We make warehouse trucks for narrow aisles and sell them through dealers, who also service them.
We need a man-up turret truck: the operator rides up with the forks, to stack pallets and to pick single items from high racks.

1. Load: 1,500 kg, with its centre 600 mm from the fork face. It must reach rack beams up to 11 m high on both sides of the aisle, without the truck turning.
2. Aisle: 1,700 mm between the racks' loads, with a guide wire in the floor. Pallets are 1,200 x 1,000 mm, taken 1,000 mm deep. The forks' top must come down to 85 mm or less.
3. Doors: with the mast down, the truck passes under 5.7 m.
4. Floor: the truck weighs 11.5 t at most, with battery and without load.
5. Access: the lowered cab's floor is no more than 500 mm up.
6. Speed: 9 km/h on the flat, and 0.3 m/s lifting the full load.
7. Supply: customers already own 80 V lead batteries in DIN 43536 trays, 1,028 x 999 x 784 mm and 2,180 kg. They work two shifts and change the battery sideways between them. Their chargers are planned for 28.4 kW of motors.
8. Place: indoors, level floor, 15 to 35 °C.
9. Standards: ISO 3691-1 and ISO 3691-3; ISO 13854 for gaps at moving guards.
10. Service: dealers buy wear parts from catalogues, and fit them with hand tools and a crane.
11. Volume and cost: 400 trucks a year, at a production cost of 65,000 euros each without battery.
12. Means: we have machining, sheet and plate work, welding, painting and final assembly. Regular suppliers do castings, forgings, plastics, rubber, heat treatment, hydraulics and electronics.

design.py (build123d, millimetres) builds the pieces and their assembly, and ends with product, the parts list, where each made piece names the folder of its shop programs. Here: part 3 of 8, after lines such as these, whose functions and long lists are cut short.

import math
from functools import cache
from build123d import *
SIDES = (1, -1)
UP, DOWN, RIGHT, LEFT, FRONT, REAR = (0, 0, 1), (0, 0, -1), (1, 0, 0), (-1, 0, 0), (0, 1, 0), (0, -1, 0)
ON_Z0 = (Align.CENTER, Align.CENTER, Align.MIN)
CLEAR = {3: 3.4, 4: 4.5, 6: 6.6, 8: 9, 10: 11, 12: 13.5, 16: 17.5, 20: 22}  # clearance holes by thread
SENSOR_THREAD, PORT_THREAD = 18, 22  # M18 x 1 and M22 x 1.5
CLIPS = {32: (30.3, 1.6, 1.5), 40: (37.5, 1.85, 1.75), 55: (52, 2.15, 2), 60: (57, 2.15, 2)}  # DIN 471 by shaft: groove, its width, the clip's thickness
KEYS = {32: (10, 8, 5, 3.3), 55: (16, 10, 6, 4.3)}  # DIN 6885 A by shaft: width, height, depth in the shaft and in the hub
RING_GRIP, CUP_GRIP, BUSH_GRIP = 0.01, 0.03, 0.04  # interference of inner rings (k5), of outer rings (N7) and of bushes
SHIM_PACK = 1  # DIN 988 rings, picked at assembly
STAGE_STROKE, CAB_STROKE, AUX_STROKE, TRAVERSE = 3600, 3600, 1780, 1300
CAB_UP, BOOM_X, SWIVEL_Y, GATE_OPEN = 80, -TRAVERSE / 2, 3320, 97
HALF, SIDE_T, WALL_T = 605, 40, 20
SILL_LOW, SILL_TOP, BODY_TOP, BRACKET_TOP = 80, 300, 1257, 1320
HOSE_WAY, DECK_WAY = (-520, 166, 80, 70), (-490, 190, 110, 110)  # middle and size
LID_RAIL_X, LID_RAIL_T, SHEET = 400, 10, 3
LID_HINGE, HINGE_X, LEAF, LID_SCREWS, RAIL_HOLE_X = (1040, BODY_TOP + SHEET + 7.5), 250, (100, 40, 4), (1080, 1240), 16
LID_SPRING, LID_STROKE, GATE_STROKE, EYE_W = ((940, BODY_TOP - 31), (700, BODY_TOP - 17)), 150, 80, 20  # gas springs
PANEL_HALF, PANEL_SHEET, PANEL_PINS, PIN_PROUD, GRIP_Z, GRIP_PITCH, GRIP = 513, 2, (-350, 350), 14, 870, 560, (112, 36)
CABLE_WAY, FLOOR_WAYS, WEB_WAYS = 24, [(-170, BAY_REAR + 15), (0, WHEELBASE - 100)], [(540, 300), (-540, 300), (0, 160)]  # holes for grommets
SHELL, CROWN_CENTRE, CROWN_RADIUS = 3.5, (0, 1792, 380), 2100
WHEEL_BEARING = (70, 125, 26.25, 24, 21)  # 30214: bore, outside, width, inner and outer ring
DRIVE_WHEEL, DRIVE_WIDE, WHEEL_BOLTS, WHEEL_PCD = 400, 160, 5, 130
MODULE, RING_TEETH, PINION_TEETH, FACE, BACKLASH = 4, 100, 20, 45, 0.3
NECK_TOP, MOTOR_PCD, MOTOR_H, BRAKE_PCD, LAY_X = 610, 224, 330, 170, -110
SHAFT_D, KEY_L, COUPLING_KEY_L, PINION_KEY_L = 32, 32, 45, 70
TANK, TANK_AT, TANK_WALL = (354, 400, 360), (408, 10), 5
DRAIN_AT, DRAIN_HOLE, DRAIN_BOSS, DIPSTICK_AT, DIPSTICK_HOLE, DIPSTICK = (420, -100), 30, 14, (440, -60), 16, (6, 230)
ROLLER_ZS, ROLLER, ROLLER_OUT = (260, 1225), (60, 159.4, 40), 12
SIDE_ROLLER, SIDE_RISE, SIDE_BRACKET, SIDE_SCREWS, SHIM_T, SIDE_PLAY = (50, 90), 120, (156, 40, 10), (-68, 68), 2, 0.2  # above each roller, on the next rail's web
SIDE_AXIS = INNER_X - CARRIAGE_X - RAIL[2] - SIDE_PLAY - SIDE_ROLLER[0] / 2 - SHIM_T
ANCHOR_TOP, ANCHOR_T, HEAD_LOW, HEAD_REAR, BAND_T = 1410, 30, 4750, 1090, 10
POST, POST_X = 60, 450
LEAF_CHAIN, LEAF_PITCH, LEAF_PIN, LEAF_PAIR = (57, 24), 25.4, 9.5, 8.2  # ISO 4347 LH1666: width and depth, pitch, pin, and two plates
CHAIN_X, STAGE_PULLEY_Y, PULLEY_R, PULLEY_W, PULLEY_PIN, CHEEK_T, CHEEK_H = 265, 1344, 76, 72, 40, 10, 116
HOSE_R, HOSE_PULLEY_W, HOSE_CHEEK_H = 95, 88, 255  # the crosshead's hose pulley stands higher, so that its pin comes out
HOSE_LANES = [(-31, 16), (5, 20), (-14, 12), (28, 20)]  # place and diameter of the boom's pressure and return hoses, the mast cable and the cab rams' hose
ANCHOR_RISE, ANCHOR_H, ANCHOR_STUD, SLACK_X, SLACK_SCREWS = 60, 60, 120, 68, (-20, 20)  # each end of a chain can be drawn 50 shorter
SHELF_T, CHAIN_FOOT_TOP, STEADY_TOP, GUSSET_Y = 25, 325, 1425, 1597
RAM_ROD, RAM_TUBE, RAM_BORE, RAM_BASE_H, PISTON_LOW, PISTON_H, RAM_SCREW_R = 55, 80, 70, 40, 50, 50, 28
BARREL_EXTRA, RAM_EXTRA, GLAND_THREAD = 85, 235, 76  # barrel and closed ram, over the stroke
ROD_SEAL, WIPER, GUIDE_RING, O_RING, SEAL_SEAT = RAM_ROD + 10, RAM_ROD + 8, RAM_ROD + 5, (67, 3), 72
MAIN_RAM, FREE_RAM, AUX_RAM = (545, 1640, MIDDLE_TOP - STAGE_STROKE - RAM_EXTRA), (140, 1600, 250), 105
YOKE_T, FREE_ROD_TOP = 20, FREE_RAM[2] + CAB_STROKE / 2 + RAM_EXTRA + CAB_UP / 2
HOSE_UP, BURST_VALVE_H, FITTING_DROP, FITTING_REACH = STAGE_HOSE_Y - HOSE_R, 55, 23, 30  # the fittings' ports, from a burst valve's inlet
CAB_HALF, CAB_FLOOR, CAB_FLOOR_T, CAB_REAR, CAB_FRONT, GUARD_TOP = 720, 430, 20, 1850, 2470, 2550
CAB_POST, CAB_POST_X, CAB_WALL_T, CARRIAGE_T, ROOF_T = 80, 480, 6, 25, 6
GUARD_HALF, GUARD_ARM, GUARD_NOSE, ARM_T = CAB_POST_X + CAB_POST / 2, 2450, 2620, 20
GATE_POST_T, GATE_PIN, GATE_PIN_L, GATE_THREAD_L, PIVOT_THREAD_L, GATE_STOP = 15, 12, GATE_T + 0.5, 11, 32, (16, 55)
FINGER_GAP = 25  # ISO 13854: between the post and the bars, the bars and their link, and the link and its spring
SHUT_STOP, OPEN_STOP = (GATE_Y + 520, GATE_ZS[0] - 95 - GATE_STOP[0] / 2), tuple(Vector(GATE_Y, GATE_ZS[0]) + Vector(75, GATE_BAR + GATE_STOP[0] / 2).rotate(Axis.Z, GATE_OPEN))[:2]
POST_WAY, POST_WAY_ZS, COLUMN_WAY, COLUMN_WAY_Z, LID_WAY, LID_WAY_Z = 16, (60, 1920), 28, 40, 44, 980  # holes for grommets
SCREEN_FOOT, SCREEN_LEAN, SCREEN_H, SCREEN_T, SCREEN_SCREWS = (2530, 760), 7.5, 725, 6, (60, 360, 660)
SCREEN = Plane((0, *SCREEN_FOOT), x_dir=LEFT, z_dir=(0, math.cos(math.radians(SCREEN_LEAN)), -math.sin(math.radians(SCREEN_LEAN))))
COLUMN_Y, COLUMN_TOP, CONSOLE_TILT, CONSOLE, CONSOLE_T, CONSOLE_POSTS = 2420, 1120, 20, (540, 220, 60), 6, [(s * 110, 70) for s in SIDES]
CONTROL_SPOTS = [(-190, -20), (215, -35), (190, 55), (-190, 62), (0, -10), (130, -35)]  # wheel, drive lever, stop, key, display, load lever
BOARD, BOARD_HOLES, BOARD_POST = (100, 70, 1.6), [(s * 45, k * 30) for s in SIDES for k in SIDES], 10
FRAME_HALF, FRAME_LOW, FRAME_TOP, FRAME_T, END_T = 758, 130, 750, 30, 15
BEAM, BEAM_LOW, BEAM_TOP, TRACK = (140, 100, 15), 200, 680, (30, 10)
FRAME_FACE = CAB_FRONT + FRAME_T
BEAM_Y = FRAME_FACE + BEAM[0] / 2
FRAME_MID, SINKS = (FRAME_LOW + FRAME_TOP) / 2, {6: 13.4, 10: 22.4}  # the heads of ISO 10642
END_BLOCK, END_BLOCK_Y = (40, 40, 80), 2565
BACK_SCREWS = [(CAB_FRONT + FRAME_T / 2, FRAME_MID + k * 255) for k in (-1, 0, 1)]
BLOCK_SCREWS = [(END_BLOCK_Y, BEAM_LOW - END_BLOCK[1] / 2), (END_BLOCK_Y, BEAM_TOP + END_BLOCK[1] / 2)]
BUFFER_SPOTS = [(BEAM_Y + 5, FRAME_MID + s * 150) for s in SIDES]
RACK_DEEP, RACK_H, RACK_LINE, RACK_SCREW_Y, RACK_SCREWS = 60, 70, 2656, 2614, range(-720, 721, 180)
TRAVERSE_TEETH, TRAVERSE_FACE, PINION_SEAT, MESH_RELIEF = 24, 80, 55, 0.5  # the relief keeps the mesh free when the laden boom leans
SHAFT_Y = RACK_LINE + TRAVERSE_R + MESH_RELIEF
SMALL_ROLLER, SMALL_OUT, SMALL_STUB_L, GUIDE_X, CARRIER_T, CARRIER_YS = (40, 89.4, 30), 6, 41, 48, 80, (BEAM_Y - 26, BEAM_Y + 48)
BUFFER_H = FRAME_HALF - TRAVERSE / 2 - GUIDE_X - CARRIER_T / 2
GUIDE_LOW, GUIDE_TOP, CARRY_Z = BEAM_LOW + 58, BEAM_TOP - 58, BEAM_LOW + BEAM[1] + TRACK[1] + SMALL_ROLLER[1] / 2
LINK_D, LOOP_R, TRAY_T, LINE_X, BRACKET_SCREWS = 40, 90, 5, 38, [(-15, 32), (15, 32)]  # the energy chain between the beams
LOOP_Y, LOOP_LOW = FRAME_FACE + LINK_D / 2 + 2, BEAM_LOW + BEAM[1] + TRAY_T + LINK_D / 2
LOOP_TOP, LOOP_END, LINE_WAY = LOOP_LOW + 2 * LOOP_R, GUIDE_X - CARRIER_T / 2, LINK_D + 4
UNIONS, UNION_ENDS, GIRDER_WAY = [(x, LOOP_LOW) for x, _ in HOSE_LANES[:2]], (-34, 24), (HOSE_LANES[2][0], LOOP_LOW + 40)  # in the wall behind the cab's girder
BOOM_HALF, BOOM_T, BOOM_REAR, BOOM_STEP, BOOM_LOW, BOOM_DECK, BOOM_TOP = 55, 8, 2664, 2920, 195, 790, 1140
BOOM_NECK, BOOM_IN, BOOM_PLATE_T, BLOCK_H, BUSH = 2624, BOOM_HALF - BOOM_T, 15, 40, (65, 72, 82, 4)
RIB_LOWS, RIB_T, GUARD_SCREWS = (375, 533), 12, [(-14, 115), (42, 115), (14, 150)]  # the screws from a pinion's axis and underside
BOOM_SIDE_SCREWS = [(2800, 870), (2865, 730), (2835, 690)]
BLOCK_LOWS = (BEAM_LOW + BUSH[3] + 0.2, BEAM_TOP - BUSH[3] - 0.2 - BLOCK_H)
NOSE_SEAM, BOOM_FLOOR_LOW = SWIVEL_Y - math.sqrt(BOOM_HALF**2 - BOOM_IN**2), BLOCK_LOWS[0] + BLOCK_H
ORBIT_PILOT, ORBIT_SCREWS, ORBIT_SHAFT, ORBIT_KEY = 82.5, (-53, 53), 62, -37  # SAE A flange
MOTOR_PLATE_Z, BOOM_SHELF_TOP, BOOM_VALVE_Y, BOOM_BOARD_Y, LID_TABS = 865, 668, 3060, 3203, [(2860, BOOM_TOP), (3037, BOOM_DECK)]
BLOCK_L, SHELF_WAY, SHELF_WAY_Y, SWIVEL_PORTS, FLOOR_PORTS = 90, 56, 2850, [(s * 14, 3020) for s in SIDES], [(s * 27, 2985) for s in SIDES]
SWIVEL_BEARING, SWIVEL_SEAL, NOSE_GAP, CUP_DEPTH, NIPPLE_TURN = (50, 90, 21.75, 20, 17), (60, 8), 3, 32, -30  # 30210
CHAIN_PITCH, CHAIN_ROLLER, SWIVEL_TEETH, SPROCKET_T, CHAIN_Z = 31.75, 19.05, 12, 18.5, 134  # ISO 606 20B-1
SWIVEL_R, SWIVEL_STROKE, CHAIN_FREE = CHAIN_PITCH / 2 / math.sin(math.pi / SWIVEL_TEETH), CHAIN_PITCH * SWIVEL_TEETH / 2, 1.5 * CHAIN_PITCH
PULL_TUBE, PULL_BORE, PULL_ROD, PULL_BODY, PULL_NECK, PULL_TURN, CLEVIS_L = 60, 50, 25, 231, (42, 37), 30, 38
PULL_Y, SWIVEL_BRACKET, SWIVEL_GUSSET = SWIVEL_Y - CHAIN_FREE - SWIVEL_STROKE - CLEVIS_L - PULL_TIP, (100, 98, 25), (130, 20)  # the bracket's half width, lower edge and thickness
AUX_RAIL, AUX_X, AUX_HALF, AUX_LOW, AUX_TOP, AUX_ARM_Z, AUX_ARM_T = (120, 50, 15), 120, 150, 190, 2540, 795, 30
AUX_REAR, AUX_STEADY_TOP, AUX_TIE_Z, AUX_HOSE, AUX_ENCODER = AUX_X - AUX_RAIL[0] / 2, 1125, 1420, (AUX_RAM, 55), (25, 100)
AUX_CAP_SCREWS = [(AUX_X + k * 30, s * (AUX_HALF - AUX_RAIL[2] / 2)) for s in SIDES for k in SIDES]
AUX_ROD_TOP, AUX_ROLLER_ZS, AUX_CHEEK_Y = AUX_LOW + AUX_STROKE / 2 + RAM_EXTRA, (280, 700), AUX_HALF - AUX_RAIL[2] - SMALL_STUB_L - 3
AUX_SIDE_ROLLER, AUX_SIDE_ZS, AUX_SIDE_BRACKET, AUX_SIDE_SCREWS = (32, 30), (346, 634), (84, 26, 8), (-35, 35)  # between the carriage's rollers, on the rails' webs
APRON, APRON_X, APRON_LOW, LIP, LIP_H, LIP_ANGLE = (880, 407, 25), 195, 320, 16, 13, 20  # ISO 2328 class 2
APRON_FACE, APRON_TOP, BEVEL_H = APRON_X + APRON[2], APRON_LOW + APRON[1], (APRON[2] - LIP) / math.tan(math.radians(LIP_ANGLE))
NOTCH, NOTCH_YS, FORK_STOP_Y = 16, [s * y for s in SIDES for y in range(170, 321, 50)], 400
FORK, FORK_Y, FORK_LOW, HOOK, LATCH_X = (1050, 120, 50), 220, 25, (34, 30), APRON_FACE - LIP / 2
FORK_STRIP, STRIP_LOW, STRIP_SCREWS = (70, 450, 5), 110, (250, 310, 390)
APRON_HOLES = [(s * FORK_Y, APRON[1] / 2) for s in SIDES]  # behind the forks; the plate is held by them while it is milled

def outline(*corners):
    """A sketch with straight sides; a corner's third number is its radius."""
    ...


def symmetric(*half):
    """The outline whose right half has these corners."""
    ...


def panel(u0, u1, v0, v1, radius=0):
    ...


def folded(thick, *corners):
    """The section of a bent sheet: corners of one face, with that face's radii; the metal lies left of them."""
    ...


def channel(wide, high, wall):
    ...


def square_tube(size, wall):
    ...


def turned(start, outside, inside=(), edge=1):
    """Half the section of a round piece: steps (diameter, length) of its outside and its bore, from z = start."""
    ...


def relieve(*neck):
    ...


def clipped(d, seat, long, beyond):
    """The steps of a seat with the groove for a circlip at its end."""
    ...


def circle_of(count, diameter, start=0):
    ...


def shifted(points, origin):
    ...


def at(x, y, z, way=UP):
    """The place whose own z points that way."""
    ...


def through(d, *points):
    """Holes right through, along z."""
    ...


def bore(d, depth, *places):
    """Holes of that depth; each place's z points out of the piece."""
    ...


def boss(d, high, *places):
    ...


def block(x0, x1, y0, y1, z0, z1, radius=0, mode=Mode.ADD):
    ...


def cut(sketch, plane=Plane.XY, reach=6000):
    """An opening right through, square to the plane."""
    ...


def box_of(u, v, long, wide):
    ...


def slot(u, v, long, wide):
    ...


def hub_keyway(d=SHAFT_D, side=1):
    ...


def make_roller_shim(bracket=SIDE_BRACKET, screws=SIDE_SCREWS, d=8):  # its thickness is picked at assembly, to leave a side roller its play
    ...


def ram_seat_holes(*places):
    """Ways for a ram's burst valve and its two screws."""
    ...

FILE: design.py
def on_screen(up, out=0):
    """The y and z of a point so far up the front screen, and so far in front of the posts."""
    spot = SCREEN.from_local_coords((0, up, out))
    return spot.Y, spot.Z


def make_front_post():
    y, z = SHUT_STOP
    with BuildPart() as post:
        extrude(outline((2405, CAB_FLOOR), (CAB_FRONT, CAB_FLOOR), (CAB_FRONT, SCREEN_FOOT[1]), SCREEN_FOOT, (*on_screen(SCREEN_H), 8), (*on_screen(SCREEN_H, -56), 8), (2405, 800, 200)), ARM_T)
        extrude(panel(y - 18, y + 105, z - 22, z + 18, 10), ARM_T)  # the shut gate's stop, directly under its grip
        through(GATE_STOP[0] - 0.02, SHUT_STOP)
        bore(6, 18, *[at(*on_screen(up), ARM_T / 2, (SCREEN.z_dir.Y, SCREEN.z_dir.Z, 0)) for up in SCREEN_SCREWS])
    return post.part


def make_front_rail():
    with BuildPart() as rail:
        extrude(square_tube(40, 3), CAB_HALF - ARM_T, both=True)
        bore(6, 3, at(20, 0, 0, RIGHT))  # vent
    return rail.part


def make_front_screen():
    with BuildPart() as pane:
        extrude(panel(-CAB_HALF, CAB_HALF, 0, SCREEN_H - 20, 10), SCREEN_T)
        through(8, *[(s * (CAB_HALF - ARM_T / 2), up) for s in SIDES for up in SCREEN_SCREWS])
    return pane.part


def make_floor_mat():
    with BuildPart() as mat:
        extrude(panel(-680, 680, 2075, 2370, 20), 4)
    return mat.part


def make_console_column():
    high = COLUMN_TOP - CAB_FLOOR
    with BuildPart() as column:
        extrude(square_tube(POST, 5), high + POST)
        split(bisect_by=Plane(Location((0, 0, high), (CONSOLE_TILT, 0, 0))), keep=Keep.BOTTOM)
        bore(COLUMN_WAY, 5, at(0, -POST / 2, COLUMN_WAY_Z, REAR))
    return column.part


def make_console_plate():
    with BuildPart() as plate:
        extrude(panel(10 - CONSOLE[0] / 2, CONSOLE[0] / 2 - 10, 10 - CONSOLE[1] / 2, CONSOLE[1] / 2 - 10, 40), CONSOLE_T)
        through(30, (0, 0))
        through(6, *CONSOLE_POSTS)
        through(3, *BOARD_HOLES)
    return plate.part


def console_body(inset):
    wide, deep, high = CONSOLE
    with BuildPart() as body:
        extrude(Plane.XY.offset(-20) * panel(inset - wide / 2 - 2, wide / 2 + 2 - inset, inset - deep / 2 - 2, deep / 2 + 2 - inset, 52 - inset), 20 + CONSOLE_T + high + SHELL - inset, taper=5)
        fillet(body.edges().group_by(Axis.Z)[-1], 14 - inset)
    return body.part


def make_console_shell():
    with BuildPart() as shell:
        add(console_body(0))
        add(console_body(SHELL), mode=Mode.SUBTRACT)
        split(bisect_by=Plane.XY)
        through(22.5, *CONTROL_SPOTS)
        through(CLEAR[6], *CONSOLE_POSTS)
    return shell.part


def make_module_board():  # CAN node with valve outputs and sensor inputs
    with BuildPart() as board:
        extrude(panel(-BOARD[0] / 2, BOARD[0] / 2, -BOARD[1] / 2, BOARD[1] / 2), BOARD[2])
        through(3.2, *BOARD_HOLES)
    return board.part


# ---- Traverse frame and boom ----

def make_frame_back():
    with BuildPart() as plate:
        extrude(panel(-FRAME_HALF, FRAME_HALF, FRAME_LOW, FRAME_TOP), FRAME_T)
        through(LINE_WAY, (LINE_X, LOOP_LOW))  # hoses and cable to the boom
        through(6, *shifted(BRACKET_SCREWS, (LINE_X, LOOP_LOW)))
        bore(10, 28, *[at(s * FRAME_HALF, z, FRAME_T / 2, (s, 0, 0)) for s in SIDES for _, z in BACK_SCREWS])
    return plate.part


def make_frame_beam():
    with BuildPart() as beam:
        extrude(channel(*BEAM), FRAME_HALF, both=True)
        bore(12, BEAM[2], *[at(RACK_SCREW_Y - BEAM_Y, 0, x, REAR) for x in RACK_SCREWS])
    return beam.part


def make_track_strip():  # the boom's rollers run on these
    with BuildPart() as strip:
        Box(2 * FRAME_HALF, *TRACK, align=ON_Z0)
    return strip.part


def make_chain_tray():
    with BuildPart() as tray:
        block(5 - FRAME_HALF, LOOP_END - 2, FRAME_FACE, FRAME_FACE + LINK_D, 0, TRAY_T)
    return tray.part


def make_end_block():  # holds the frame's end in line with its buffers
    with BuildPart() as bar:
        Box(*END_BLOCK, align=ON_Z0)
        bore(10, 28, at(0, 0, END_BLOCK[2]))
    return bar.part


def make_frame_end():
    with BuildPart() as plate:
        extrude(panel(CAB_FRONT - 5, RACK_LINE - 6, FRAME_LOW, FRAME_TOP, 15), END_T)
        with Locations(*[(y, z, END_T) for y, z in BACK_SCREWS + BLOCK_SCREWS]):
            CounterSinkHole(CLEAR[10] / 2, SINKS[10] / 2, counter_sink_angle=90)
        through(10, *BUFFER_SPOTS)
    return plate.part


def make_rack():
    """Its pitch line is the x axis, and its teeth point along y."""
    pitch, slope = math.pi * MODULE, math.tan(math.radians(20))
    width = lambda y: pitch / 4 + BACKLASH / 4 + y * slope
    with BuildPart() as rack:
        with BuildSketch():
            add(panel(-FRAME_HALF, FRAME_HALF, MODULE - RACK_DEEP, MODULE))
            with GridLocations(pitch, 0, 2 * round(FRAME_HALF / pitch), 1):
                add(symmetric((width(-1.25 * MODULE), -1.25 * MODULE), (width(MODULE + 1), MODULE + 1)), mode=Mode.SUBTRACT)
        extrude(amount=RACK_H)
        through(CLEAR[12], *[(x, RACK_SCREW_Y - RACK_LINE) for x in RACK_SCREWS])
    return rack.part


def guard_screws():
    return [(SHAFT_Y + u, low + v) for low in PINION_LOWS for u, v in GUARD_SCREWS]


def make_boom_side():
    notch, low, top = SHAFT_Y + 35, BLOCK_LOWS[0], BLOCK_LOWS[1] + BLOCK_H  # round the two pinions
    with BuildPart() as side:
        extrude(outline((BOOM_REAR, low), (notch, low), (notch + 10, BOOM_LOW), (NOSE_SEAM - 40, BOOM_LOW), (NOSE_SEAM, BOOM_LOW + 60), (NOSE_SEAM, BOOM_DECK - 60), (NOSE_SEAM - 40, BOOM_DECK),
                        (BOOM_STEP, BOOM_DECK, 2 * SHEET), (BOOM_STEP, BOOM_TOP, 30), (BOOM_NECK, BOOM_TOP), (BOOM_NECK, BOOM_DECK), (BOOM_REAR, BOOM_DECK - 22), (notch, BOOM_DECK - 22, 8), (notch, top, 8), (BOOM_REAR, top)), BOOM_T)
        through(6, *guard_screws(), *BOOM_SIDE_SCREWS)
    return side.part


def make_pinion_guard():
    with BuildPart() as guard:
        extrude(panel(-36, 64, -5, 165, 8), SHEET)
        through(CLEAR[6], *GUARD_SCREWS)
    return guard.part


def make_boom_back():
    with BuildPart() as plate:
        extrude(panel(-GUIDE_X - CARRIER_T / 2, GUIDE_X + CARRIER_T / 2, BLOCK_LOWS[0], BLOCK_LOWS[1] + BLOCK_H, 10), BOOM_PLATE_T)
        through(SMALL_ROLLER[0] + 0.2, *[(s * GUIDE_X, CARRY_Z) for s in SIDES])
        cut(slot(LINE_X, LOOP_TOP, 20, LINK_D + 8))  # hoses and cable
    return plate.part


def make_boom_rib():  # spreads a carrier's moment into the side
    with BuildPart() as rib:
        extrude(outline((BOOM_REAR, 0), (BOOM_REAR + 120, 20, 15), (BOOM_REAR + 120, 80, 15), (BOOM_REAR, 100)), RIB_T)
    return rib.part


def make_boom_shield():
    with BuildPart() as plate:
        extrude(panel(-BOOM_HALF, BOOM_HALF, BOOM_DECK, BOOM_TOP), CAB_WALL_T)
    return plate.part


def make_roller_carrier():
    (y0, y1), back, low, top = CARRIER_YS, BOOM_REAR - BOOM_PLATE_T, CARRY_Z + 50, BEAM_TOP - BEAM[1] - 5
    lines = LINE_X - LOOP_END
    with BuildPart() as carrier:
        extrude(outline((y0 - 8, GUIDE_LOW), (y1 - 8, GUIDE_LOW), (y1 - 8, CARRY_Z - 40), (y1, CARRY_Z - 32), (y1, low, 4), (back, low), (back, top), (y1, top, 4), (y1, GUIDE_TOP),
                        (y0 - 8, GUIDE_TOP), (y0, GUIDE_TOP - 30), (y0, GUIDE_LOW + 30)), CARRIER_T)
        bore(SMALL_ROLLER[0] + 0.2, y1 - y0, at(y0, CARRY_Z, CARRIER_T / 2, LEFT))
        bore(LINE_WAY, back - y0, at(y0, LOOP_TOP, lines, LEFT))
        bore(6, 18, *[at(y0, LOOP_TOP - v, lines + u, LEFT) for u, v in BRACKET_SCREWS])
        through(8, (BEAM_Y, CARRY_Z))
    return carrier.part


CARRIER_PIN = dict(start=0, outside=[(SMALL_ROLLER[0] - 0.02, BOOM_REAR - 1 - CARRIER_YS[0])])


def make_carrier_pin():
    with BuildPart() as pin:
        revolve(turned(**CARRIER_PIN), Axis.Z)
    return pin.part


BUSH_SEAT = BUSH[1] - BUSH_GRIP


def make_bearing_block():
    with BuildPart() as piece:
        extrude(panel(-BOOM_IN, BOOM_IN, BOOM_REAR - SHAFT_Y, BOOM_REAR - SHAFT_Y + BLOCK_L), BLOCK_H)
        through(BUSH_SEAT, (0, 0))
    return piece.part


def to_the_nose(rear):
    """A plate between the boom's sides, whose front end lies on the nose."""
    extrude(panel(-BOOM_IN, BOOM_IN, rear, NOSE_SEAM - 8), BOOM_PLATE_T)
    through(2 * BOOM_HALF, (0, SWIVEL_Y))


def make_boom_floor():  # it lies on the lower bearing block
    with BuildPart() as floor:
        to_the_nose(BOOM_REAR + BLOCK_L - 12)
        through(CABLE_WAY, *FLOOR_PORTS)  # hoses and cables to the swivel's rams
    return floor.part


def make_swivel_bracket():  # the two rams' necks are laid into it from the sides
    half, low, thick = SWIVEL_BRACKET
    with BuildPart() as bracket:
        extrude(symmetric((half, low, 8), (half, CHAIN_Z + 40, 8), (BOOM_HALF + 10, BOOM_LOW), (BOOM_IN, BOOM_LOW), (BOOM_IN, BOOM_FLOOR_LOW)), thick)
        for s in SIDES:
            cut(slot(s * (SWIVEL_R + 40), CHAIN_Z, 80 + PULL_NECK[0] + 2, PULL_NECK[0] + 2))
    return bracket.part


def make_swivel_gusset():
    (long, thick), low, rear = SWIVEL_GUSSET, SWIVEL_BRACKET[1] + 6, PULL_Y + SWIVEL_BRACKET[2]
    with BuildPart() as gusset:
        extrude(outline((rear, BOOM_FLOOR_LOW), (rear, low), (rear + 20, low), (rear + long, BOOM_FLOOR_LOW - 20), (rear + long, BOOM_FLOOR_LOW)), thick)
    return gusset.part


def make_motor_plate():
    with BuildPart() as plate:
        extrude(panel(-BOOM_IN, BOOM_IN, BOOM_NECK, SHAFT_Y + 75), BOOM_PLATE_T)
        through(ORBIT_PILOT + 0.3, (0, SHAFT_Y))
        through(12, *[(0, SHAFT_Y + v) for v in ORBIT_SCREWS])
    return plate.part


def make_boom_shelf():  # with floor and sides a closed box from the bearing blocks to the nose, which carries the load's moment
    with BuildPart() as shelf:
        to_the_nose(BOOM_REAR + BLOCK_L)
        through(SHELF_WAY, (0, SHELF_WAY_Y))
        through(20, *SWIVEL_PORTS)
        through(6, *shifted(BOOM_VALVE_SCREWS, (0, BOOM_VALVE_Y)))
        through(3, *[(v, BOOM_BOARD_Y + u) for u, v in BOARD_HOLES])
    return shelf.part


def make_lid_tab():
    with BuildPart() as tab:
        extrude(panel(-BOOM_IN, BOOM_IN, -12, 12), BOOM_T)
        through(6, (0, 0))
    return tab.part


def make_boom_lid():
    with BuildPart() as lid:
        extrude(Plane.YZ * folded(SHEET, (BOOM_NECK - CAB_WALL_T, BOOM_TOP), (BOOM_STEP, BOOM_TOP, 30), (BOOM_STEP, BOOM_DECK, 2 * SHEET), (NOSE_SEAM - 42, BOOM_DECK)), BOOM_HALF, both=True)
        bore(CLEAR[6], SHEET, *[at(0, y, z + SHEET) for y, z in LID_TABS])
        bore(LID_WAY, SHEET, at(0, BOOM_STEP + SHEET, LID_WAY_Z, FRONT))  # hose and cable to the auxiliary mast
    return lid.part


# The auxiliary mast hangs by its arm and the spacer on the upper cone. The bolt draws the pin's shoulder, which slides in the foot, against the lower cone, as far as the shims allow.
NOSE_LOW, NOSE_TOP = AUX_LOW + NOSE_GAP, AUX_ARM_Z - NOSE_GAP
CUP_SEAT, CUP_ZS = SWIVEL_BEARING[1] - CUP_GRIP, (NOSE_LOW + CUP_DEPTH, NOSE_TOP - CUP_DEPTH)
NOSE = dict(start=NOSE_LOW, outside=[(2 * BOOM_HALF, NOSE_TOP - NOSE_LOW)], inside=[(CUP_SEAT, CUP_DEPTH), (80, CUP_ZS[1] - CUP_ZS[0]), (CUP_SEAT, CUP_DEPTH)], edge=0.6)
SWIVEL_HOLE, FOOT_HOLE, SWIVEL_SEAT = SWIVEL_BEARING[0] + 0.05, SWIVEL_SEAL[0] + 0.05, SWIVEL_BEARING[0] - 0.02
PIN_LOW, PIN_SHOULDER, PIN_TOP, SPACER_LOW = AUX_LOW - AUX_ARM_T, CUP_ZS[0] - SWIVEL_BEARING[2], AUX_ARM_Z + AUX_ARM_T - SHIM_PACK, CUP_ZS[1] + SWIVEL_BEARING[2]
SWIVEL_PIN = dict(start=PIN_LOW, outside=[(SWIVEL_SEAL[0] - 0.02, PIN_SHOULDER - PIN_LOW), (SWIVEL_SEAT, PIN_TOP - PIN_SHOULDER)])
PIN_NECK = SWIVEL_BEARING[0] - 2, SWIVEL_SEAT, CUP_ZS[0] + 5, CUP_ZS[1] - 5
SWIVEL_SPACER = dict(start=0, outside=[(SWIVEL_SEAL[0], AUX_ARM_Z - SPACER_LOW)], inside=[(SWIVEL_HOLE, AUX_ARM_Z - SPACER_LOW)], edge=0.5)
SEAT_STEPS, PINION_LOWS = clipped(PINION_SEAT, PINION_SEAT - 0.02, TRAVERSE_FACE, 6), (BEAM_LOW - TRAVERSE_FACE, BEAM_TOP)
PINION_SHAFT = dict(start=PINION_LOWS[0] - 6, outside=[*SEAT_STEPS[::-1], (BUSH[0] - 0.1, BEAM_TOP - BEAM_LOW), *SEAT_STEPS, (SHAFT_D - 0.02, 50)])
SHAFT_NECK = 50, BUSH[0] - 0.1, BEAM_LOW + 45, BEAM_TOP - 45  # hoses and cable pass beside it
COUPLING = dict(start=BEAM_TOP + TRAVERSE_FACE + 6, outside=[(54, 107.5)], inside=[(SHAFT_D, 107.5)])
PINION_KEYS, COUPLING_KEY = [(low + TRAVERSE_FACE / 2, PINION_SEAT, s) for low in PINION_LOWS for s in SIDES], COUPLING["start"] + 25


def nipple_seats():
    """Between each seal and its bearing."""
    return [Rot(0, 0, NIPPLE_TURN) * at(BOOM_HALF, 0, z, RIGHT) for z in (NOSE_LOW + SWIVEL_SEAL[1] + 3.5, NOSE_TOP - SWIVEL_SEAL[1] - 3.5)]


def make_boom_nose():
    with BuildPart() as tube:
        revolve(turned(**NOSE), Axis.Z)
        bore(6, 15, *nipple_seats())
    return tube.part


def make_swivel_pin():
    with BuildPart() as pin:
        revolve(turned(**SWIVEL_PIN), Axis.Z)
        relieve(*PIN_NECK)
        bore(20, 44, at(0, 0, PIN_TOP))
        bore(8, 10, *[at(s * 18, 0, PIN_LOW, DOWN) for s in SIDES])  # for a pin spanner
    return pin.part


def make_swivel_spacer():
    with BuildPart() as sleeve:
        revolve(turned(**SWIVEL_SPACER), Axis.Z)
    return sleeve.part


def key_seat(z, d=SHAFT_D, side=1):
    """Where a key lies in a shaft along z, on that side in x."""
    return Plane((side * (d / 2 - KEYS[d][2]), 0, z), x_dir=UP, z_dir=(side, 0, 0))


def key_outline(long, d):
    with BuildSketch() as ends:
        SlotOverall(long, KEYS[d][0])
    return ends.sketch


def keyway(long, *seats, d=SHAFT_D):
    for seat in seats:
        extrude(seat * key_outline(long, d), 20, mode=Mode.SUBTRACT)


def make_pinion_shaft():
    with BuildPart() as shaft:
        revolve(turned(**PINION_SHAFT), Axis.Z)
        relieve(*SHAFT_NECK)
        keyway(PINION_KEY_L, *[key_seat(*key) for key in PINION_KEYS], d=PINION_SEAT)
        keyway(COUPLING_KEY_L, key_seat(COUPLING_KEY))
    return shaft.part


def make_coupling():
    with BuildPart() as sleeve:
        revolve(turned(**COUPLING), Axis.Z)
        cut(hub_keyway())
    return sleeve.part


# ---- Auxiliary mast, carriage and forks ----

def make_aux_rail():
    with BuildPart() as rail:
        extrude(channel(*AUX_RAIL), AUX_TOP - AUX_LOW)
        bore(8, 22, *[at(x - AUX_X, AUX_RAIL[2] / 2, AUX_TOP - AUX_LOW) for x, _ in AUX_CAP_SCREWS[:2]])
    return rail.part


def both_flanks(*half):
    """The outline whose half on +y has these corners."""
    return outline(*half, *[(c[0], -c[1], *c[2:]) for c in half[::-1]])


def make_aux_foot():
    with BuildPart() as foot:
        extrude(both_flanks((-70, 45, 40), (AUX_REAR - 10, AUX_HALF + 8, 10), (AUX_REAR + AUX_RAIL[0] + 8, AUX_HALF + 8, 10)), AUX_ARM_T)
        through(FOOT_HOLE, (0, 0))
        ram_seat_holes((AUX_RAM, 0))
        through(24, AUX_HOSE)  # the ram's hose
    return foot.part


def make_aux_arm():
    with BuildPart() as arm:
        extrude(both_flanks((-50, 35, 30), (20, AUX_HALF, 10), (AUX_REAR, AUX_HALF)), AUX_ARM_T)
        through(SWIVEL_HOLE, (0, 0))
    return arm.part


def make_aux_steady():
    with BuildPart() as plate:
        extrude(both_flanks((-15, AUX_HALF, 15), (AUX_REAR, AUX_HALF), (AUX_REAR, 56, 4), (AUX_RAM + 49, 56, 40)), SHELF_T)
        through(RAM_TUBE + 1, (AUX_RAM, 0))
        through(CLEAR[20], (AUX_RAM - PULLEY_R, 0))
        through(CLEAR[10], AUX_ENCODER)
        through(6, *[(AUX_RAM - PULLEY_R + v, -SLACK_X) for v in SLACK_SCREWS])
    return plate.part


def make_aux_tie():
    with BuildPart() as tie:
        extrude(both_flanks((-25, AUX_HALF, 30), (AUX_REAR, AUX_HALF), (AUX_REAR, 60), (12, 60, 10)), WALL_T)
    return tie.part

def make_aux_cap():
    with BuildPart() as cap:
        extrude(panel(AUX_REAR - 5, AUX_REAR + AUX_RAIL[0] + 5, -AUX_HALF - 8, AUX_HALF + 8, 8), BAND_T)
        through(CLEAR[8], *AUX_CAP_SCREWS)
    return cap.part


def make_aux_yoke():
    with BuildPart() as plate:
        extrude(panel(-46, 46, -56, 56, 5), YOKE_T)
        through(CLEAR[20], (0, 0))
    return plate.part


def apron_plate(spare=0):
    wide, high, thick = APRON
    with BuildPart() as plate:
        extrude(panel(-wide / 2, wide / 2, -spare, high + spare), thick)
        cut(slot(0, 280, 200, 90))
        cut(panel(-32, 32, -20, 18, 6))  # for the chain anchor's nut
        through(CLEAR[8], *APRON_HOLES)
    return plate.part


def make_apron():  # its lips are bevelled for the forks' hooks, and notched for their latches
    _, high, thick = APRON
    with BuildPart() as plate:
        add(apron_plate())
        for edge, way in ((0, 1), (high, -1)):
            cut(outline((edge, 0), (edge + way * BEVEL_H, 0), (edge, thick - LIP)), Plane.YZ)
        for y in NOTCH_YS:
            cut(panel(*box_of(y, high, NOTCH, 2 * NOTCH), 6))
        bore(8, 22, *[at(s * FORK_STOP_Y, high, thick - LIP / 2, FRONT) for s in SIDES])  # for screws that keep the forks from sliding off
    return plate.part


def make_carriage_cheek():
    low = AUX_ROLLER_ZS[0]
    with BuildPart() as cheek:
        extrude(outline((AUX_X - 50, low - 45, 20), (AUX_X + 45, low - 45, 20), (APRON_X, APRON_LOW), (APRON_X, AUX_TOP - AUX_STROKE), (AUX_X - 50, AUX_TOP - AUX_STROKE, 20)), CARRIAGE_T)
        through(6, *[(AUX_X + u, z) for u in AUX_SIDE_SCREWS for z in AUX_SIDE_ZS])
    return cheek.part


def make_carriage_shim():
    return make_roller_shim(AUX_SIDE_BRACKET, AUX_SIDE_SCREWS, 6)


def make_carriage_lug():
    with BuildPart() as lug:
        extrude(panel(AUX_RAM + 52, APRON_FACE, CARRIAGE_T - AUX_CHEEK_Y, AUX_CHEEK_Y - CARRIAGE_T, 5), SHELF_T)
        through(CLEAR[20], (AUX_RAM + PULLEY_R, 0))
    return lug.part


def make_fork():  # forged, with its hooks welded on by its maker; the long shank reaches the floor from the boom
    (long, wide, thick), (reach, high), slope = FORK, HOOK, math.tan(math.radians(LIP_ANGLE))
    back, top, low, lip, rear = APRON_FACE, APRON_TOP, APRON_LOW - 0.5, APRON_FACE - LIP - 0.5, APRON_FACE - reach
    with BuildPart() as fork:
        extrude(outline((back, FORK_LOW, 45), (back + 560, FORK_LOW), (back + long, FORK_LOW + thick - 12, 4), (back + long, FORK_LOW + thick, 4), (back + thick, FORK_LOW + thick, 25),
                        (back + thick, top + high, 12), (rear, top + high, 5), (rear, top - LIP_H), (lip - LIP_H * slope, top - LIP_H), (lip, top), (back, top),
                        (back, low), (lip, low), (lip - LIP_H * slope, low + LIP_H), (rear, low + LIP_H), (rear, low - high, 8), (back, low - high, 5)), wide)
        bore(20, high, at(LATCH_X, top + high, wide / 2, FRONT))
        bore(6, 14, *[at(back + thick, STRIP_LOW + up, wide / 2, RIGHT) for up in STRIP_SCREWS])
    return fork.part


def make_fork_latch():
    """A spring plunger in the upper hook, which lies below z = 0; it is pulled to slide the fork to another notch."""
    with BuildPart() as latch:
        lathe(-HOOK[1] - 10, [(NOTCH - 0.4, 12), (20, HOOK[1] - 2), (12, 16), (26, 12)], edge=0.8)
        hexagon(24, 0, 8)
    return latch.part


def make_fork_strip():  # the pallet strikes this, and not the shank
    wide, high, thick = FORK_STRIP
    with BuildPart() as strip:
        extrude(panel(-wide / 2, wide / 2, 0, high, 6), thick)
        with Locations(*[(0, up, thick) for up in STRIP_SCREWS]):
            CounterSinkHole(CLEAR[6] / 2, SINKS[6] / 2, counter_sink_angle=90)
    return strip.part


# ---- Standard parts; screws without a lock nut go in with locking compound ----

CAP_HEADS = {3: 5.5, 4: 7, 6: 10, 8: 13, 10: 16, 12: 18, 16: 24}  # ISO 4762
BUTTON_HEADS = {6: (10.5, 3.3), 8: (14, 4.4)}  # ISO 7380
HEXAGONS = {10: (16, 6.4, 8.4), 12: (18, 7.5, 10.8), 16: (24, 10, 14.8), 20: (30, 12.5, 18), 24: (36, 15, 21.5)}  # across flats, ISO 4017 head, ISO 4032 nut
PITCHES = {3: 0.5, 4: 0.7, 6: 1, 8: 1.25, 10: 1.5, 12: 1.75, 16: 2, 20: 2.5, 24: 3, SENSOR_THREAD: 1, PORT_THREAD: 1.5, PULL_NECK[0]: 1.5, 65: 2, GLAND_THREAD: 2}


def hexagon(flats, low, high, mode=Mode.ADD):
    extrude(Plane.XY.offset(low) * outline(*circle_of(6, flats / math.cos(math.pi / 6))), high - low, dir=UP, mode=mode)


def lathe(start, outside, inside=(), edge=1, mode=Mode.ADD, place=Location()):
    revolve(place * turned(start, outside, inside, edge), Axis(place), mode=mode)


def ring(inside, outside, high, edge=0):
    with BuildPart() as plain:
        lathe(0, [(outside, high)], [(inside, high)], edge)
    return plain.part


@cache
def make_cap_screw(d=6, length=16):
    with BuildPart() as screw:
        lathe(-length, [(d, length), (CAP_HEADS[d], d)], edge=0)
        hexagon(0.8 * d, 0.45 * d, d, Mode.SUBTRACT)
    return screw.part


@cache
def make_button_screw(d=6, length=16):
    across_head, high = BUTTON_HEADS[d]
    with BuildPart() as screw:
        revolve(Plane.XZ * outline((0, -length), (d / 2, -length), (d / 2, 0), (across_head / 2, 0), (across_head / 2, 0.2 * high), (0.32 * across_head, high, d / 2), (0, high)), Axis.Z)
        hexagon(0.6 * d, 0.3 * high, high, Mode.SUBTRACT)
    return screw.part


@cache
def make_bolt(d=20, length=60):
    with BuildPart() as bolt:
        boss(d, length, (0, 0, -length))
        hexagon(HEXAGONS[d][0], 0, HEXAGONS[d][1])
    return bolt.part


@cache
def make_nut(d=20, flats=None, high=None):
    with BuildPart() as nut:
        hexagon(flats or HEXAGONS[d][0], 0, high or HEXAGONS[d][2])
        through(d, (0, 0))
    return nut.part


def make_lock_nut():  # ISO 7040 M20
    with BuildPart() as nut:
        add(make_nut(20))
        lathe(HEXAGONS[20][2], [(28, 6)], [(20, 6)])
    return nut.part


def make_sunk_screw(d=10, length=35):
    head = SINKS[d] / 2
    with BuildPart() as screw:
        revolve(Plane.XZ * outline((0, -length), (d / 2, -length), (d / 2, d / 2 - head), (head, 0), (0, 0)), Axis.Z)
        hexagon(0.6 * d, -0.44 * d, 0, Mode.SUBTRACT)
    return screw.part


def make_set_screw():
    with BuildPart() as screw:
        lathe(-20, [(8, 20)], edge=0.6)
        hexagon(4, -4, 0, Mode.SUBTRACT)
    return screw.part


def make_grommet(hole, wall, inside):
    """It lies in a wall that is below z = 0."""
    with BuildPart() as grommet:
        lathe(-wall - 3, [(hole + 3, 3), (hole, wall), (hole + 3, 3)], [(inside, wall + 6)], 0)
    return grommet.part


def make_edge_guard():
    """It lines a bulkhead's hose way."""
    u0, u1, v0, v1 = box_of(*HOSE_WAY)
    with BuildPart() as guard:
        for grow, low, top in ((1, -3, 0), (0, 0, WALL_T), (1, WALL_T, WALL_T + 3)):
            block(u0 - grow, u1 + grow, v0 - grow, v1 + grow, low, top, 8 + grow)
        cut(panel(u0 + 3, u1 - 3, v0 + 3, v1 - 3, 5))
    return guard.part


def make_dowel(d=10, length=30):
    with BuildPart() as pin:
        lathe(0, [(d, length)], edge=d / 10)
    return pin.part


def make_shoulder_screw(thread=(10, GATE_THREAD_L), shoulder=(GATE_PIN, GATE_PIN_L)):
    d, long = shoulder
    with BuildPart() as screw:
        lathe(-thread[1], [thread, (d - 0.02, long), (1.5 * d, d / 2)], edge=0)
        hexagon(d / 2, long + d / 6, long + d / 2, Mode.SUBTRACT)
    return screw.part


def make_nipple(high=13):
    """A grease nipple or a bleed screw, with its taper thread M6."""
    with BuildPart() as nipple:
        lathe(-6, [(6, 6), (4.5, high - 4), (6.5, 4)], [(2, high + 6)], 0)
        hexagon(7, 0, 4)
    return nipple.part


def make_standoff(d=3, high=BOARD_POST):
    with BuildPart() as post:
        hexagon(CAP_HEADS[d], 0, high)
        boss(d, CONSOLE_T, (0, 0, -CONSOLE_T))
        bore(d, 2.5 * d, at(0, 0, high))
    return post.part


def make_spacer_bolt(d=10, stud=GATE_THREAD_L):
    with BuildPart() as spacer:
        hexagon(2.2 * d if d > 6 else 13, 0, FINGER_GAP)
        boss(d, stud, (0, 0, -stud))
        bore(d, 1.6 * d, at(0, 0, FINGER_GAP))
    return spacer.part


def make_circlip(d=PULLEY_PIN):
    groove, _, thick = CLIPS[d]
    with BuildPart() as clip:
        boss(groove + 7, thick, (0, 0.8))
        block(-8, 8, -groove / 2 - 6, 0, 0, thick, 2)
        through(groove, (0, 0))
        block(-2.8, 2.8, -groove, 0, 0, thick, mode=Mode.SUBTRACT)
        through(2.5, *[(s * 5.3, -groove / 2 - 3) for s in SIDES])
    return clip.part


def make_key(long=KEY_L, d=SHAFT_D):
    with BuildPart() as key:
        extrude(key_outline(long, d), KEYS[d][1])
        chamfer(key.edges().group_by(Axis.Z)[-1], 0.5)
    return key.part


def make_cup(bearing=WHEEL_BEARING):
    """A taper roller bearing's outer ring, its back on z = 0."""
    inside, outside, _, _, wide = bearing
    with BuildPart() as cup:
        revolve(Plane.XZ * outline((0.42 * outside, 0), (outside / 2, 0, 1.5), (outside / 2, wide), (0.42 * outside + 0.28 * wide, wide)), Axis.Z)
    return cup.part


def make_cone(bearing=WHEEL_BEARING):
    """Its inner ring with the rollers."""
    inside, outside, total, wide, _ = bearing
    roller, long, lean = 0.1 * outside, 0.65 * wide, math.atan(0.28)
    middle = 0.42 * outside + 0.28 * total / 2 - (roller / 2 + 0.04) / math.cos(lean)
    track = lambda z: (middle + 0.28 * (z - total / 2) - 0.42 * roller, z)
    with BuildPart() as cone:
        revolve(Plane.XZ * outline((inside / 2, total - wide), track(total - wide), track(total - 3), (middle + 0.1 * roller, total - 3), (middle + 0.1 * roller, total), (inside / 2, total, 1.5)), Axis.Z)
        with PolarLocations(middle, 20), Locations(Location((0, 0, total / 2), (0, math.degrees(lean), 0))):
            Cylinder(roller / 2, long)
    return cone.part


def make_shaft_nut():  # KM 13
    with BuildPart() as nut:
        lathe(0, [(85, 14)], [(65, 14)], 0.5)
        for k in range(4):
            cut(Rot(0, 0, 90 * k) * panel(39.5, 50, -3.5, 3.5))
    return nut.part


def make_lip_seal(inside=100, outside=125, high=12):
    with BuildPart() as seal:
        lathe(0, [(outside, high)], [(inside, high)], 0)
        lathe(0, [(outside - 0.25 * (outside - inside), high / 2)], [(inside + 0.25 * (outside - inside), high / 2)], 0, Mode.SUBTRACT)
    return seal.part


def make_o_ring():
    with BuildPart() as seal:
        Torus(sum(O_RING) / 2, O_RING[1] / 2)
    return seal.part


def make_bush():
    inside, outside, flange, thick = BUSH
    with BuildPart() as bush:
        lathe(-32, [(outside, 32), (flange, thick)], [(inside, 32 + thick)], 0.5)
    return bush.part


def make_buffer():
    with BuildPart() as buffer:
        lathe(-END_T, [(10, END_T), (50, BUFFER_H)], edge=0)
    return buffer.part


def race(inside, outside, wide, gap):
    """The section of a sealed roller's inner ring and rolling elements, grown by gap."""
    middle = inside + 0.3 * (outside - inside)
    return [(middle + 2 * gap, wide / 4 - gap), (middle + 12 + 2 * gap, wide / 2 + 2 * gap), (middle + 2 * gap, wide / 4 - gap)]


def make_inner_ring(size=ROLLER):
    with BuildPart() as inner:
        lathe(0, race(*size, 0), [(size[0], size[2])], 0)
    return inner.part


def make_roller(size=ROLLER):
    _, outside, wide = size
    with BuildPart() as tyre:
        revolve(Plane.XZ * outline((0, 0.4), (outside / 2, 0.4, 2), (outside / 2, wide, 4), (0, wide)), Axis.Z)
        lathe(0, race(*size, 0.04), edge=0, mode=Mode.SUBTRACT)
    return tyre.part


def make_side_bracket(roller=SIDE_ROLLER, bracket=SIDE_BRACKET, screws=SIDE_SCREWS, d=8, axis=SIDE_AXIS):
    (long, wide, thick), gap = bracket, roller[1] / 2 + 0.3
    with BuildPart() as fork:
        block(-long / 2, long / 2, -wide / 2, wide / 2, 0, thick, 4)
        extrude(Plane.YZ * symmetric((wide / 2, 0), (wide / 2, axis + wide / 2, wide / 2 - 1)), gap + thick + 3, both=True)
        block(-gap, gap, -wide, wide, thick - 4, 2 * axis, mode=Mode.SUBTRACT)
        boss(roller[0] / 2 - 1, 2 * gap, at(-gap, 0, axis, RIGHT))
        through(CLEAR[d], *[(u, 0) for u in screws])
    return fork.part


def make_side_roller(size=SIDE_ROLLER):
    d, long = size
    with BuildPart() as roller:
        lathe(-long / 2, [(d, long)], [(d / 2 - 0.92, long)])
    return roller.part


PULLEY, HOSE_PULLEY = ((PULLEY_PIN, 2 * radius + 16, wide) for radius, wide in ((PULLEY_R, PULLEY_W), (HOSE_R, HOSE_PULLEY_W)))
CHAIN_D = LEAF_CHAIN[1]


def make_pulley():
    _, flange, wide = PULLEY
    with BuildPart() as wheel:
        lathe(1, [(flange, 5), (2 * PULLEY_R - CHAIN_D, wide - 12), (flange, 5)])
        lathe(0, race(*PULLEY, 0.04), edge=0, mode=Mode.SUBTRACT)
    return wheel.part


def make_hose_pulley():
    _, flange, wide = HOSE_PULLEY
    with BuildPart() as wheel:
        lathe(1, [(flange, wide - 2)])
        for x, d in HOSE_LANES:
            revolve(Plane.XZ * panel(HOSE_R - d / 2 - 0.5, flange, wide / 2 + x - d / 2 - 0.5, wide / 2 + x + d / 2 + 0.5, d / 2), Axis.Z, mode=Mode.SUBTRACT)
        lathe(0, race(*HOSE_PULLEY, 0.04), edge=0, mode=Mode.SUBTRACT)
    return wheel.part


ANCHOR_PIN_Z, LEAF_PLACES = ANCHOR_RISE + ANCHOR_H - 14, [k * 2 * (LEAF_PAIR + 0.1) for k in (-1, 0, 1)]
CHAIN_END = ANCHOR_PIN_Z + LEAF_PITCH + CHAIN_D / 2


def make_chain_anchor():
    """With its pin; the plate that it stands in lies below z = 0."""
    (wide, deep), top = LEAF_CHAIN, ANCHOR_RISE + ANCHOR_H
    with BuildPart() as anchor:
        block(-wide / 2, wide / 2, -deep / 2, deep / 2, ANCHOR_RISE, top - 2, 3)
        boss(20, ANCHOR_STUD, (0, 0, ANCHOR_RISE - ANCHOR_STUD))
        for x in LEAF_PLACES:
            block(x - LEAF_PAIR / 2 - 0.2, x + LEAF_PAIR / 2 + 0.2, -deep, deep, top - 30, top, mode=Mode.SUBTRACT)
        boss(LEAF_PIN, wide + 4, at(-wide / 2 - 2, 0, ANCHOR_PIN_Z, RIGHT))
    return anchor.part


def make_leaf_chain():
    """Its last link, in the anchor's slots."""
    wide, deep = LEAF_CHAIN
    with BuildPart() as link:
        for x in LEAF_PLACES:
            extrude(Plane.YZ.offset(x) * slot(0, ANCHOR_PIN_Z + LEAF_PITCH / 2, deep, LEAF_PITCH + deep), LEAF_PAIR / 2, both=True)
        boss(LEAF_PIN, wide, at(-wide / 2, 0, ANCHOR_PIN_Z + LEAF_PITCH, RIGHT))
        bore(LEAF_PIN + 0.08, wide, at(wide / 2, 0, ANCHOR_PIN_Z, RIGHT))
    return link.part


def make_slack_switch():  # its roller bears on the taut chain, and falls in when the chain goes slack or breaks
    top, d, wide = ANCHOR_RISE + ANCHOR_H, 18, LEAF_CHAIN[0]
    roller = ((CHAIN_D + d) / 2, top + 45)
    with BuildPart() as switch:
        block(-15, 15, -27, 27, 0, 6, 3)
        block(-15, 15, -13, 13, 6, top, 3)
        extrude(Plane.YZ.offset(15) * outline((-8, top - 22, 5), (8, top - 22, 5), (roller[0] + 8, roller[1] + 8, 5), (roller[0] - 8, roller[1] + 8, 5)), 5, dir=RIGHT)
        lathe(15, [(8, SLACK_X - wide / 2 - 15), (d, wide)], edge=0, place=at(0, *roller, RIGHT))
        through(CLEAR[6], *[(0, v) for v in SLACK_SCREWS])
    return switch.part


def spring_length(stroke):
    """A gas spring 8/18 from eye to eye, fully out."""
    return 2 * stroke + 85


def spring_eye(way):
    """An eye on the z axis, its shank along x."""
    boss(16, EYE_W, (0, 0, -EYE_W / 2))
    boss(10, 20, at(0, 0, 0, (way, 0, 0)))
    through(8.1, (0, 0))


def make_spring_tube(stroke=GATE_STROKE):
    with BuildPart() as tube:
        spring_eye(1)
        lathe(20, [(18, stroke + 42)], place=at(0, 0, 0, RIGHT))
        lathe(24, [(15, stroke + 28), (8.1, 10)], edge=0, mode=Mode.SUBTRACT, place=at(0, 0, 0, RIGHT))
    return tube.part


def make_spring_rod(stroke=GATE_STROKE):
    with BuildPart() as rod:
        spring_eye(-1)
        lathe(20, [(8, stroke + 13), (14.9, 8)], edge=0, place=at(0, 0, 0, LEFT))
    return rod.part


def make_hinge_leaf(fixed=True):
    """Half a butt hinge whose pin lies on the x axis."""
    (long, wide, thick), low, way = LEAF, BODY_TOP + SHEET - LID_HINGE[1], 1 if fixed else -1
    with BuildPart() as leaf:
        block(-long / 2, long / 2, way * 8, way * (8 + wide), low, low + thick, 3)
        for x0, x1 in [(-long / 2, -long / 4), (long / 4, long / 2)] if fixed else [(0.2 - long / 4, long / 4 - 0.2)]:
            boss(14, x1 - x0, at(x0, 0, 0, RIGHT))
            block(x0, x1, way * 2, way * 12, low, low + thick)
        if fixed:
            boss(8, long, at(-long / 2, 0, 0, RIGHT))
        else:
            bore(8.1, long, at(long / 2, 0, 0, RIGHT))
    return leaf.part


def make_grip():
    """A recessed grip that snaps into a sheet below z = 0."""
    long, wide = GRIP
    with BuildPart() as grip:
        block(-long / 2 - 6, long / 2 + 6, -wide / 2 - 6, wide / 2 + 6, 0, 2, 6)
        block(0.2 - long / 2, long / 2 - 0.2, 0.2 - wide / 2, wide / 2 - 0.2, -28, 0, 3)
        extrude(Plane.YZ * symmetric((wide / 2 + 0.5, -PANEL_SHEET - 0.1), (wide / 2 - 0.3, -8)), 15, both=True)
        block(1.7 - long / 2, long / 2 - 1.7, 1.7 - wide / 2, wide / 2 - 1.7, -26.5, 2, 2, Mode.SUBTRACT)
    return grip.part


def make_burst_valve():
    with BuildPart() as valve:
        lathe(-BURST_VALVE_H, [(32, BURST_VALVE_H), (PORT_THREAD, 16)], [(PORT_THREAD, 14), (10, BURST_VALVE_H + 2)], 0.5)
        for s in SIDES:
            block(s * 13.5, s * 20, -20, 20, -BURST_VALVE_H, -32, mode=Mode.SUBTRACT)
    return valve.part


def make_fitting(*ways):
    """An elbow or tee whose stud is locked in a burst valve's inlet, at z = 0; its ports point those ways."""
    with BuildPart() as fitting:
        block(-12, 12, -12, 12, -FITTING_DROP - 12, -8, 3)
        hexagon(27, -8, 0)
        boss(PORT_THREAD, 12, (0, 0))
        boss(20, FITTING_REACH, *[at(0, 0, -FITTING_DROP, way) for way in ways])
        bore(12, FITTING_DROP + 18, at(0, 0, 12))
        bore(12, FITTING_REACH, *[at(0, 0, -FITTING_DROP, way) * Pos(0, 0, FITTING_REACH) for way in ways])
    return fitting.part


def make_union():
    """It stands in a wall that is below z = 0."""
    low, top = UNION_ENDS
    with BuildPart() as union:
        hexagon(27, 0, 10)
        lathe(low, [(PORT_THREAD, top - low)], edge=0.5)
        through(12, (0, 0))
    return union.part


def make_drain_boss():
    """Spun onto the tank's wall, which lies below z = 0."""
    with BuildPart() as fitting:
        lathe(-TANK_WALL, [(DRAIN_HOLE - 0.1, TANK_WALL), (50, 4), (36, DRAIN_BOSS - 4)], [(PORT_THREAD, TANK_WALL + DRAIN_BOSS)], 0)
    return fitting.part


def make_drain_plug():
    with BuildPart() as plug:
        lathe(-14, [(PORT_THREAD, 14), (29, 4)], edge=0)
        hexagon(19, 4, 12)
    return plug.part


def make_dipstick():
    d, long = DIPSTICK
    with BuildPart() as stick:
        lathe(-long, [(d, 40), (d - 1, 2), (d, 28), (d - 1, 2), (d, long - 86), (PORT_THREAD, 14), (32, 22)], edge=0.5)  # two grooves: least and most oil, with all rams down
    return stick.part


# ---- Bought units: drive ----

RIM_D, GEAR_Z, WHEEL_Z, BRAKE_Z = 305, 430, DRIVE_WHEEL / 2, NECK_TOP + MOTOR_H
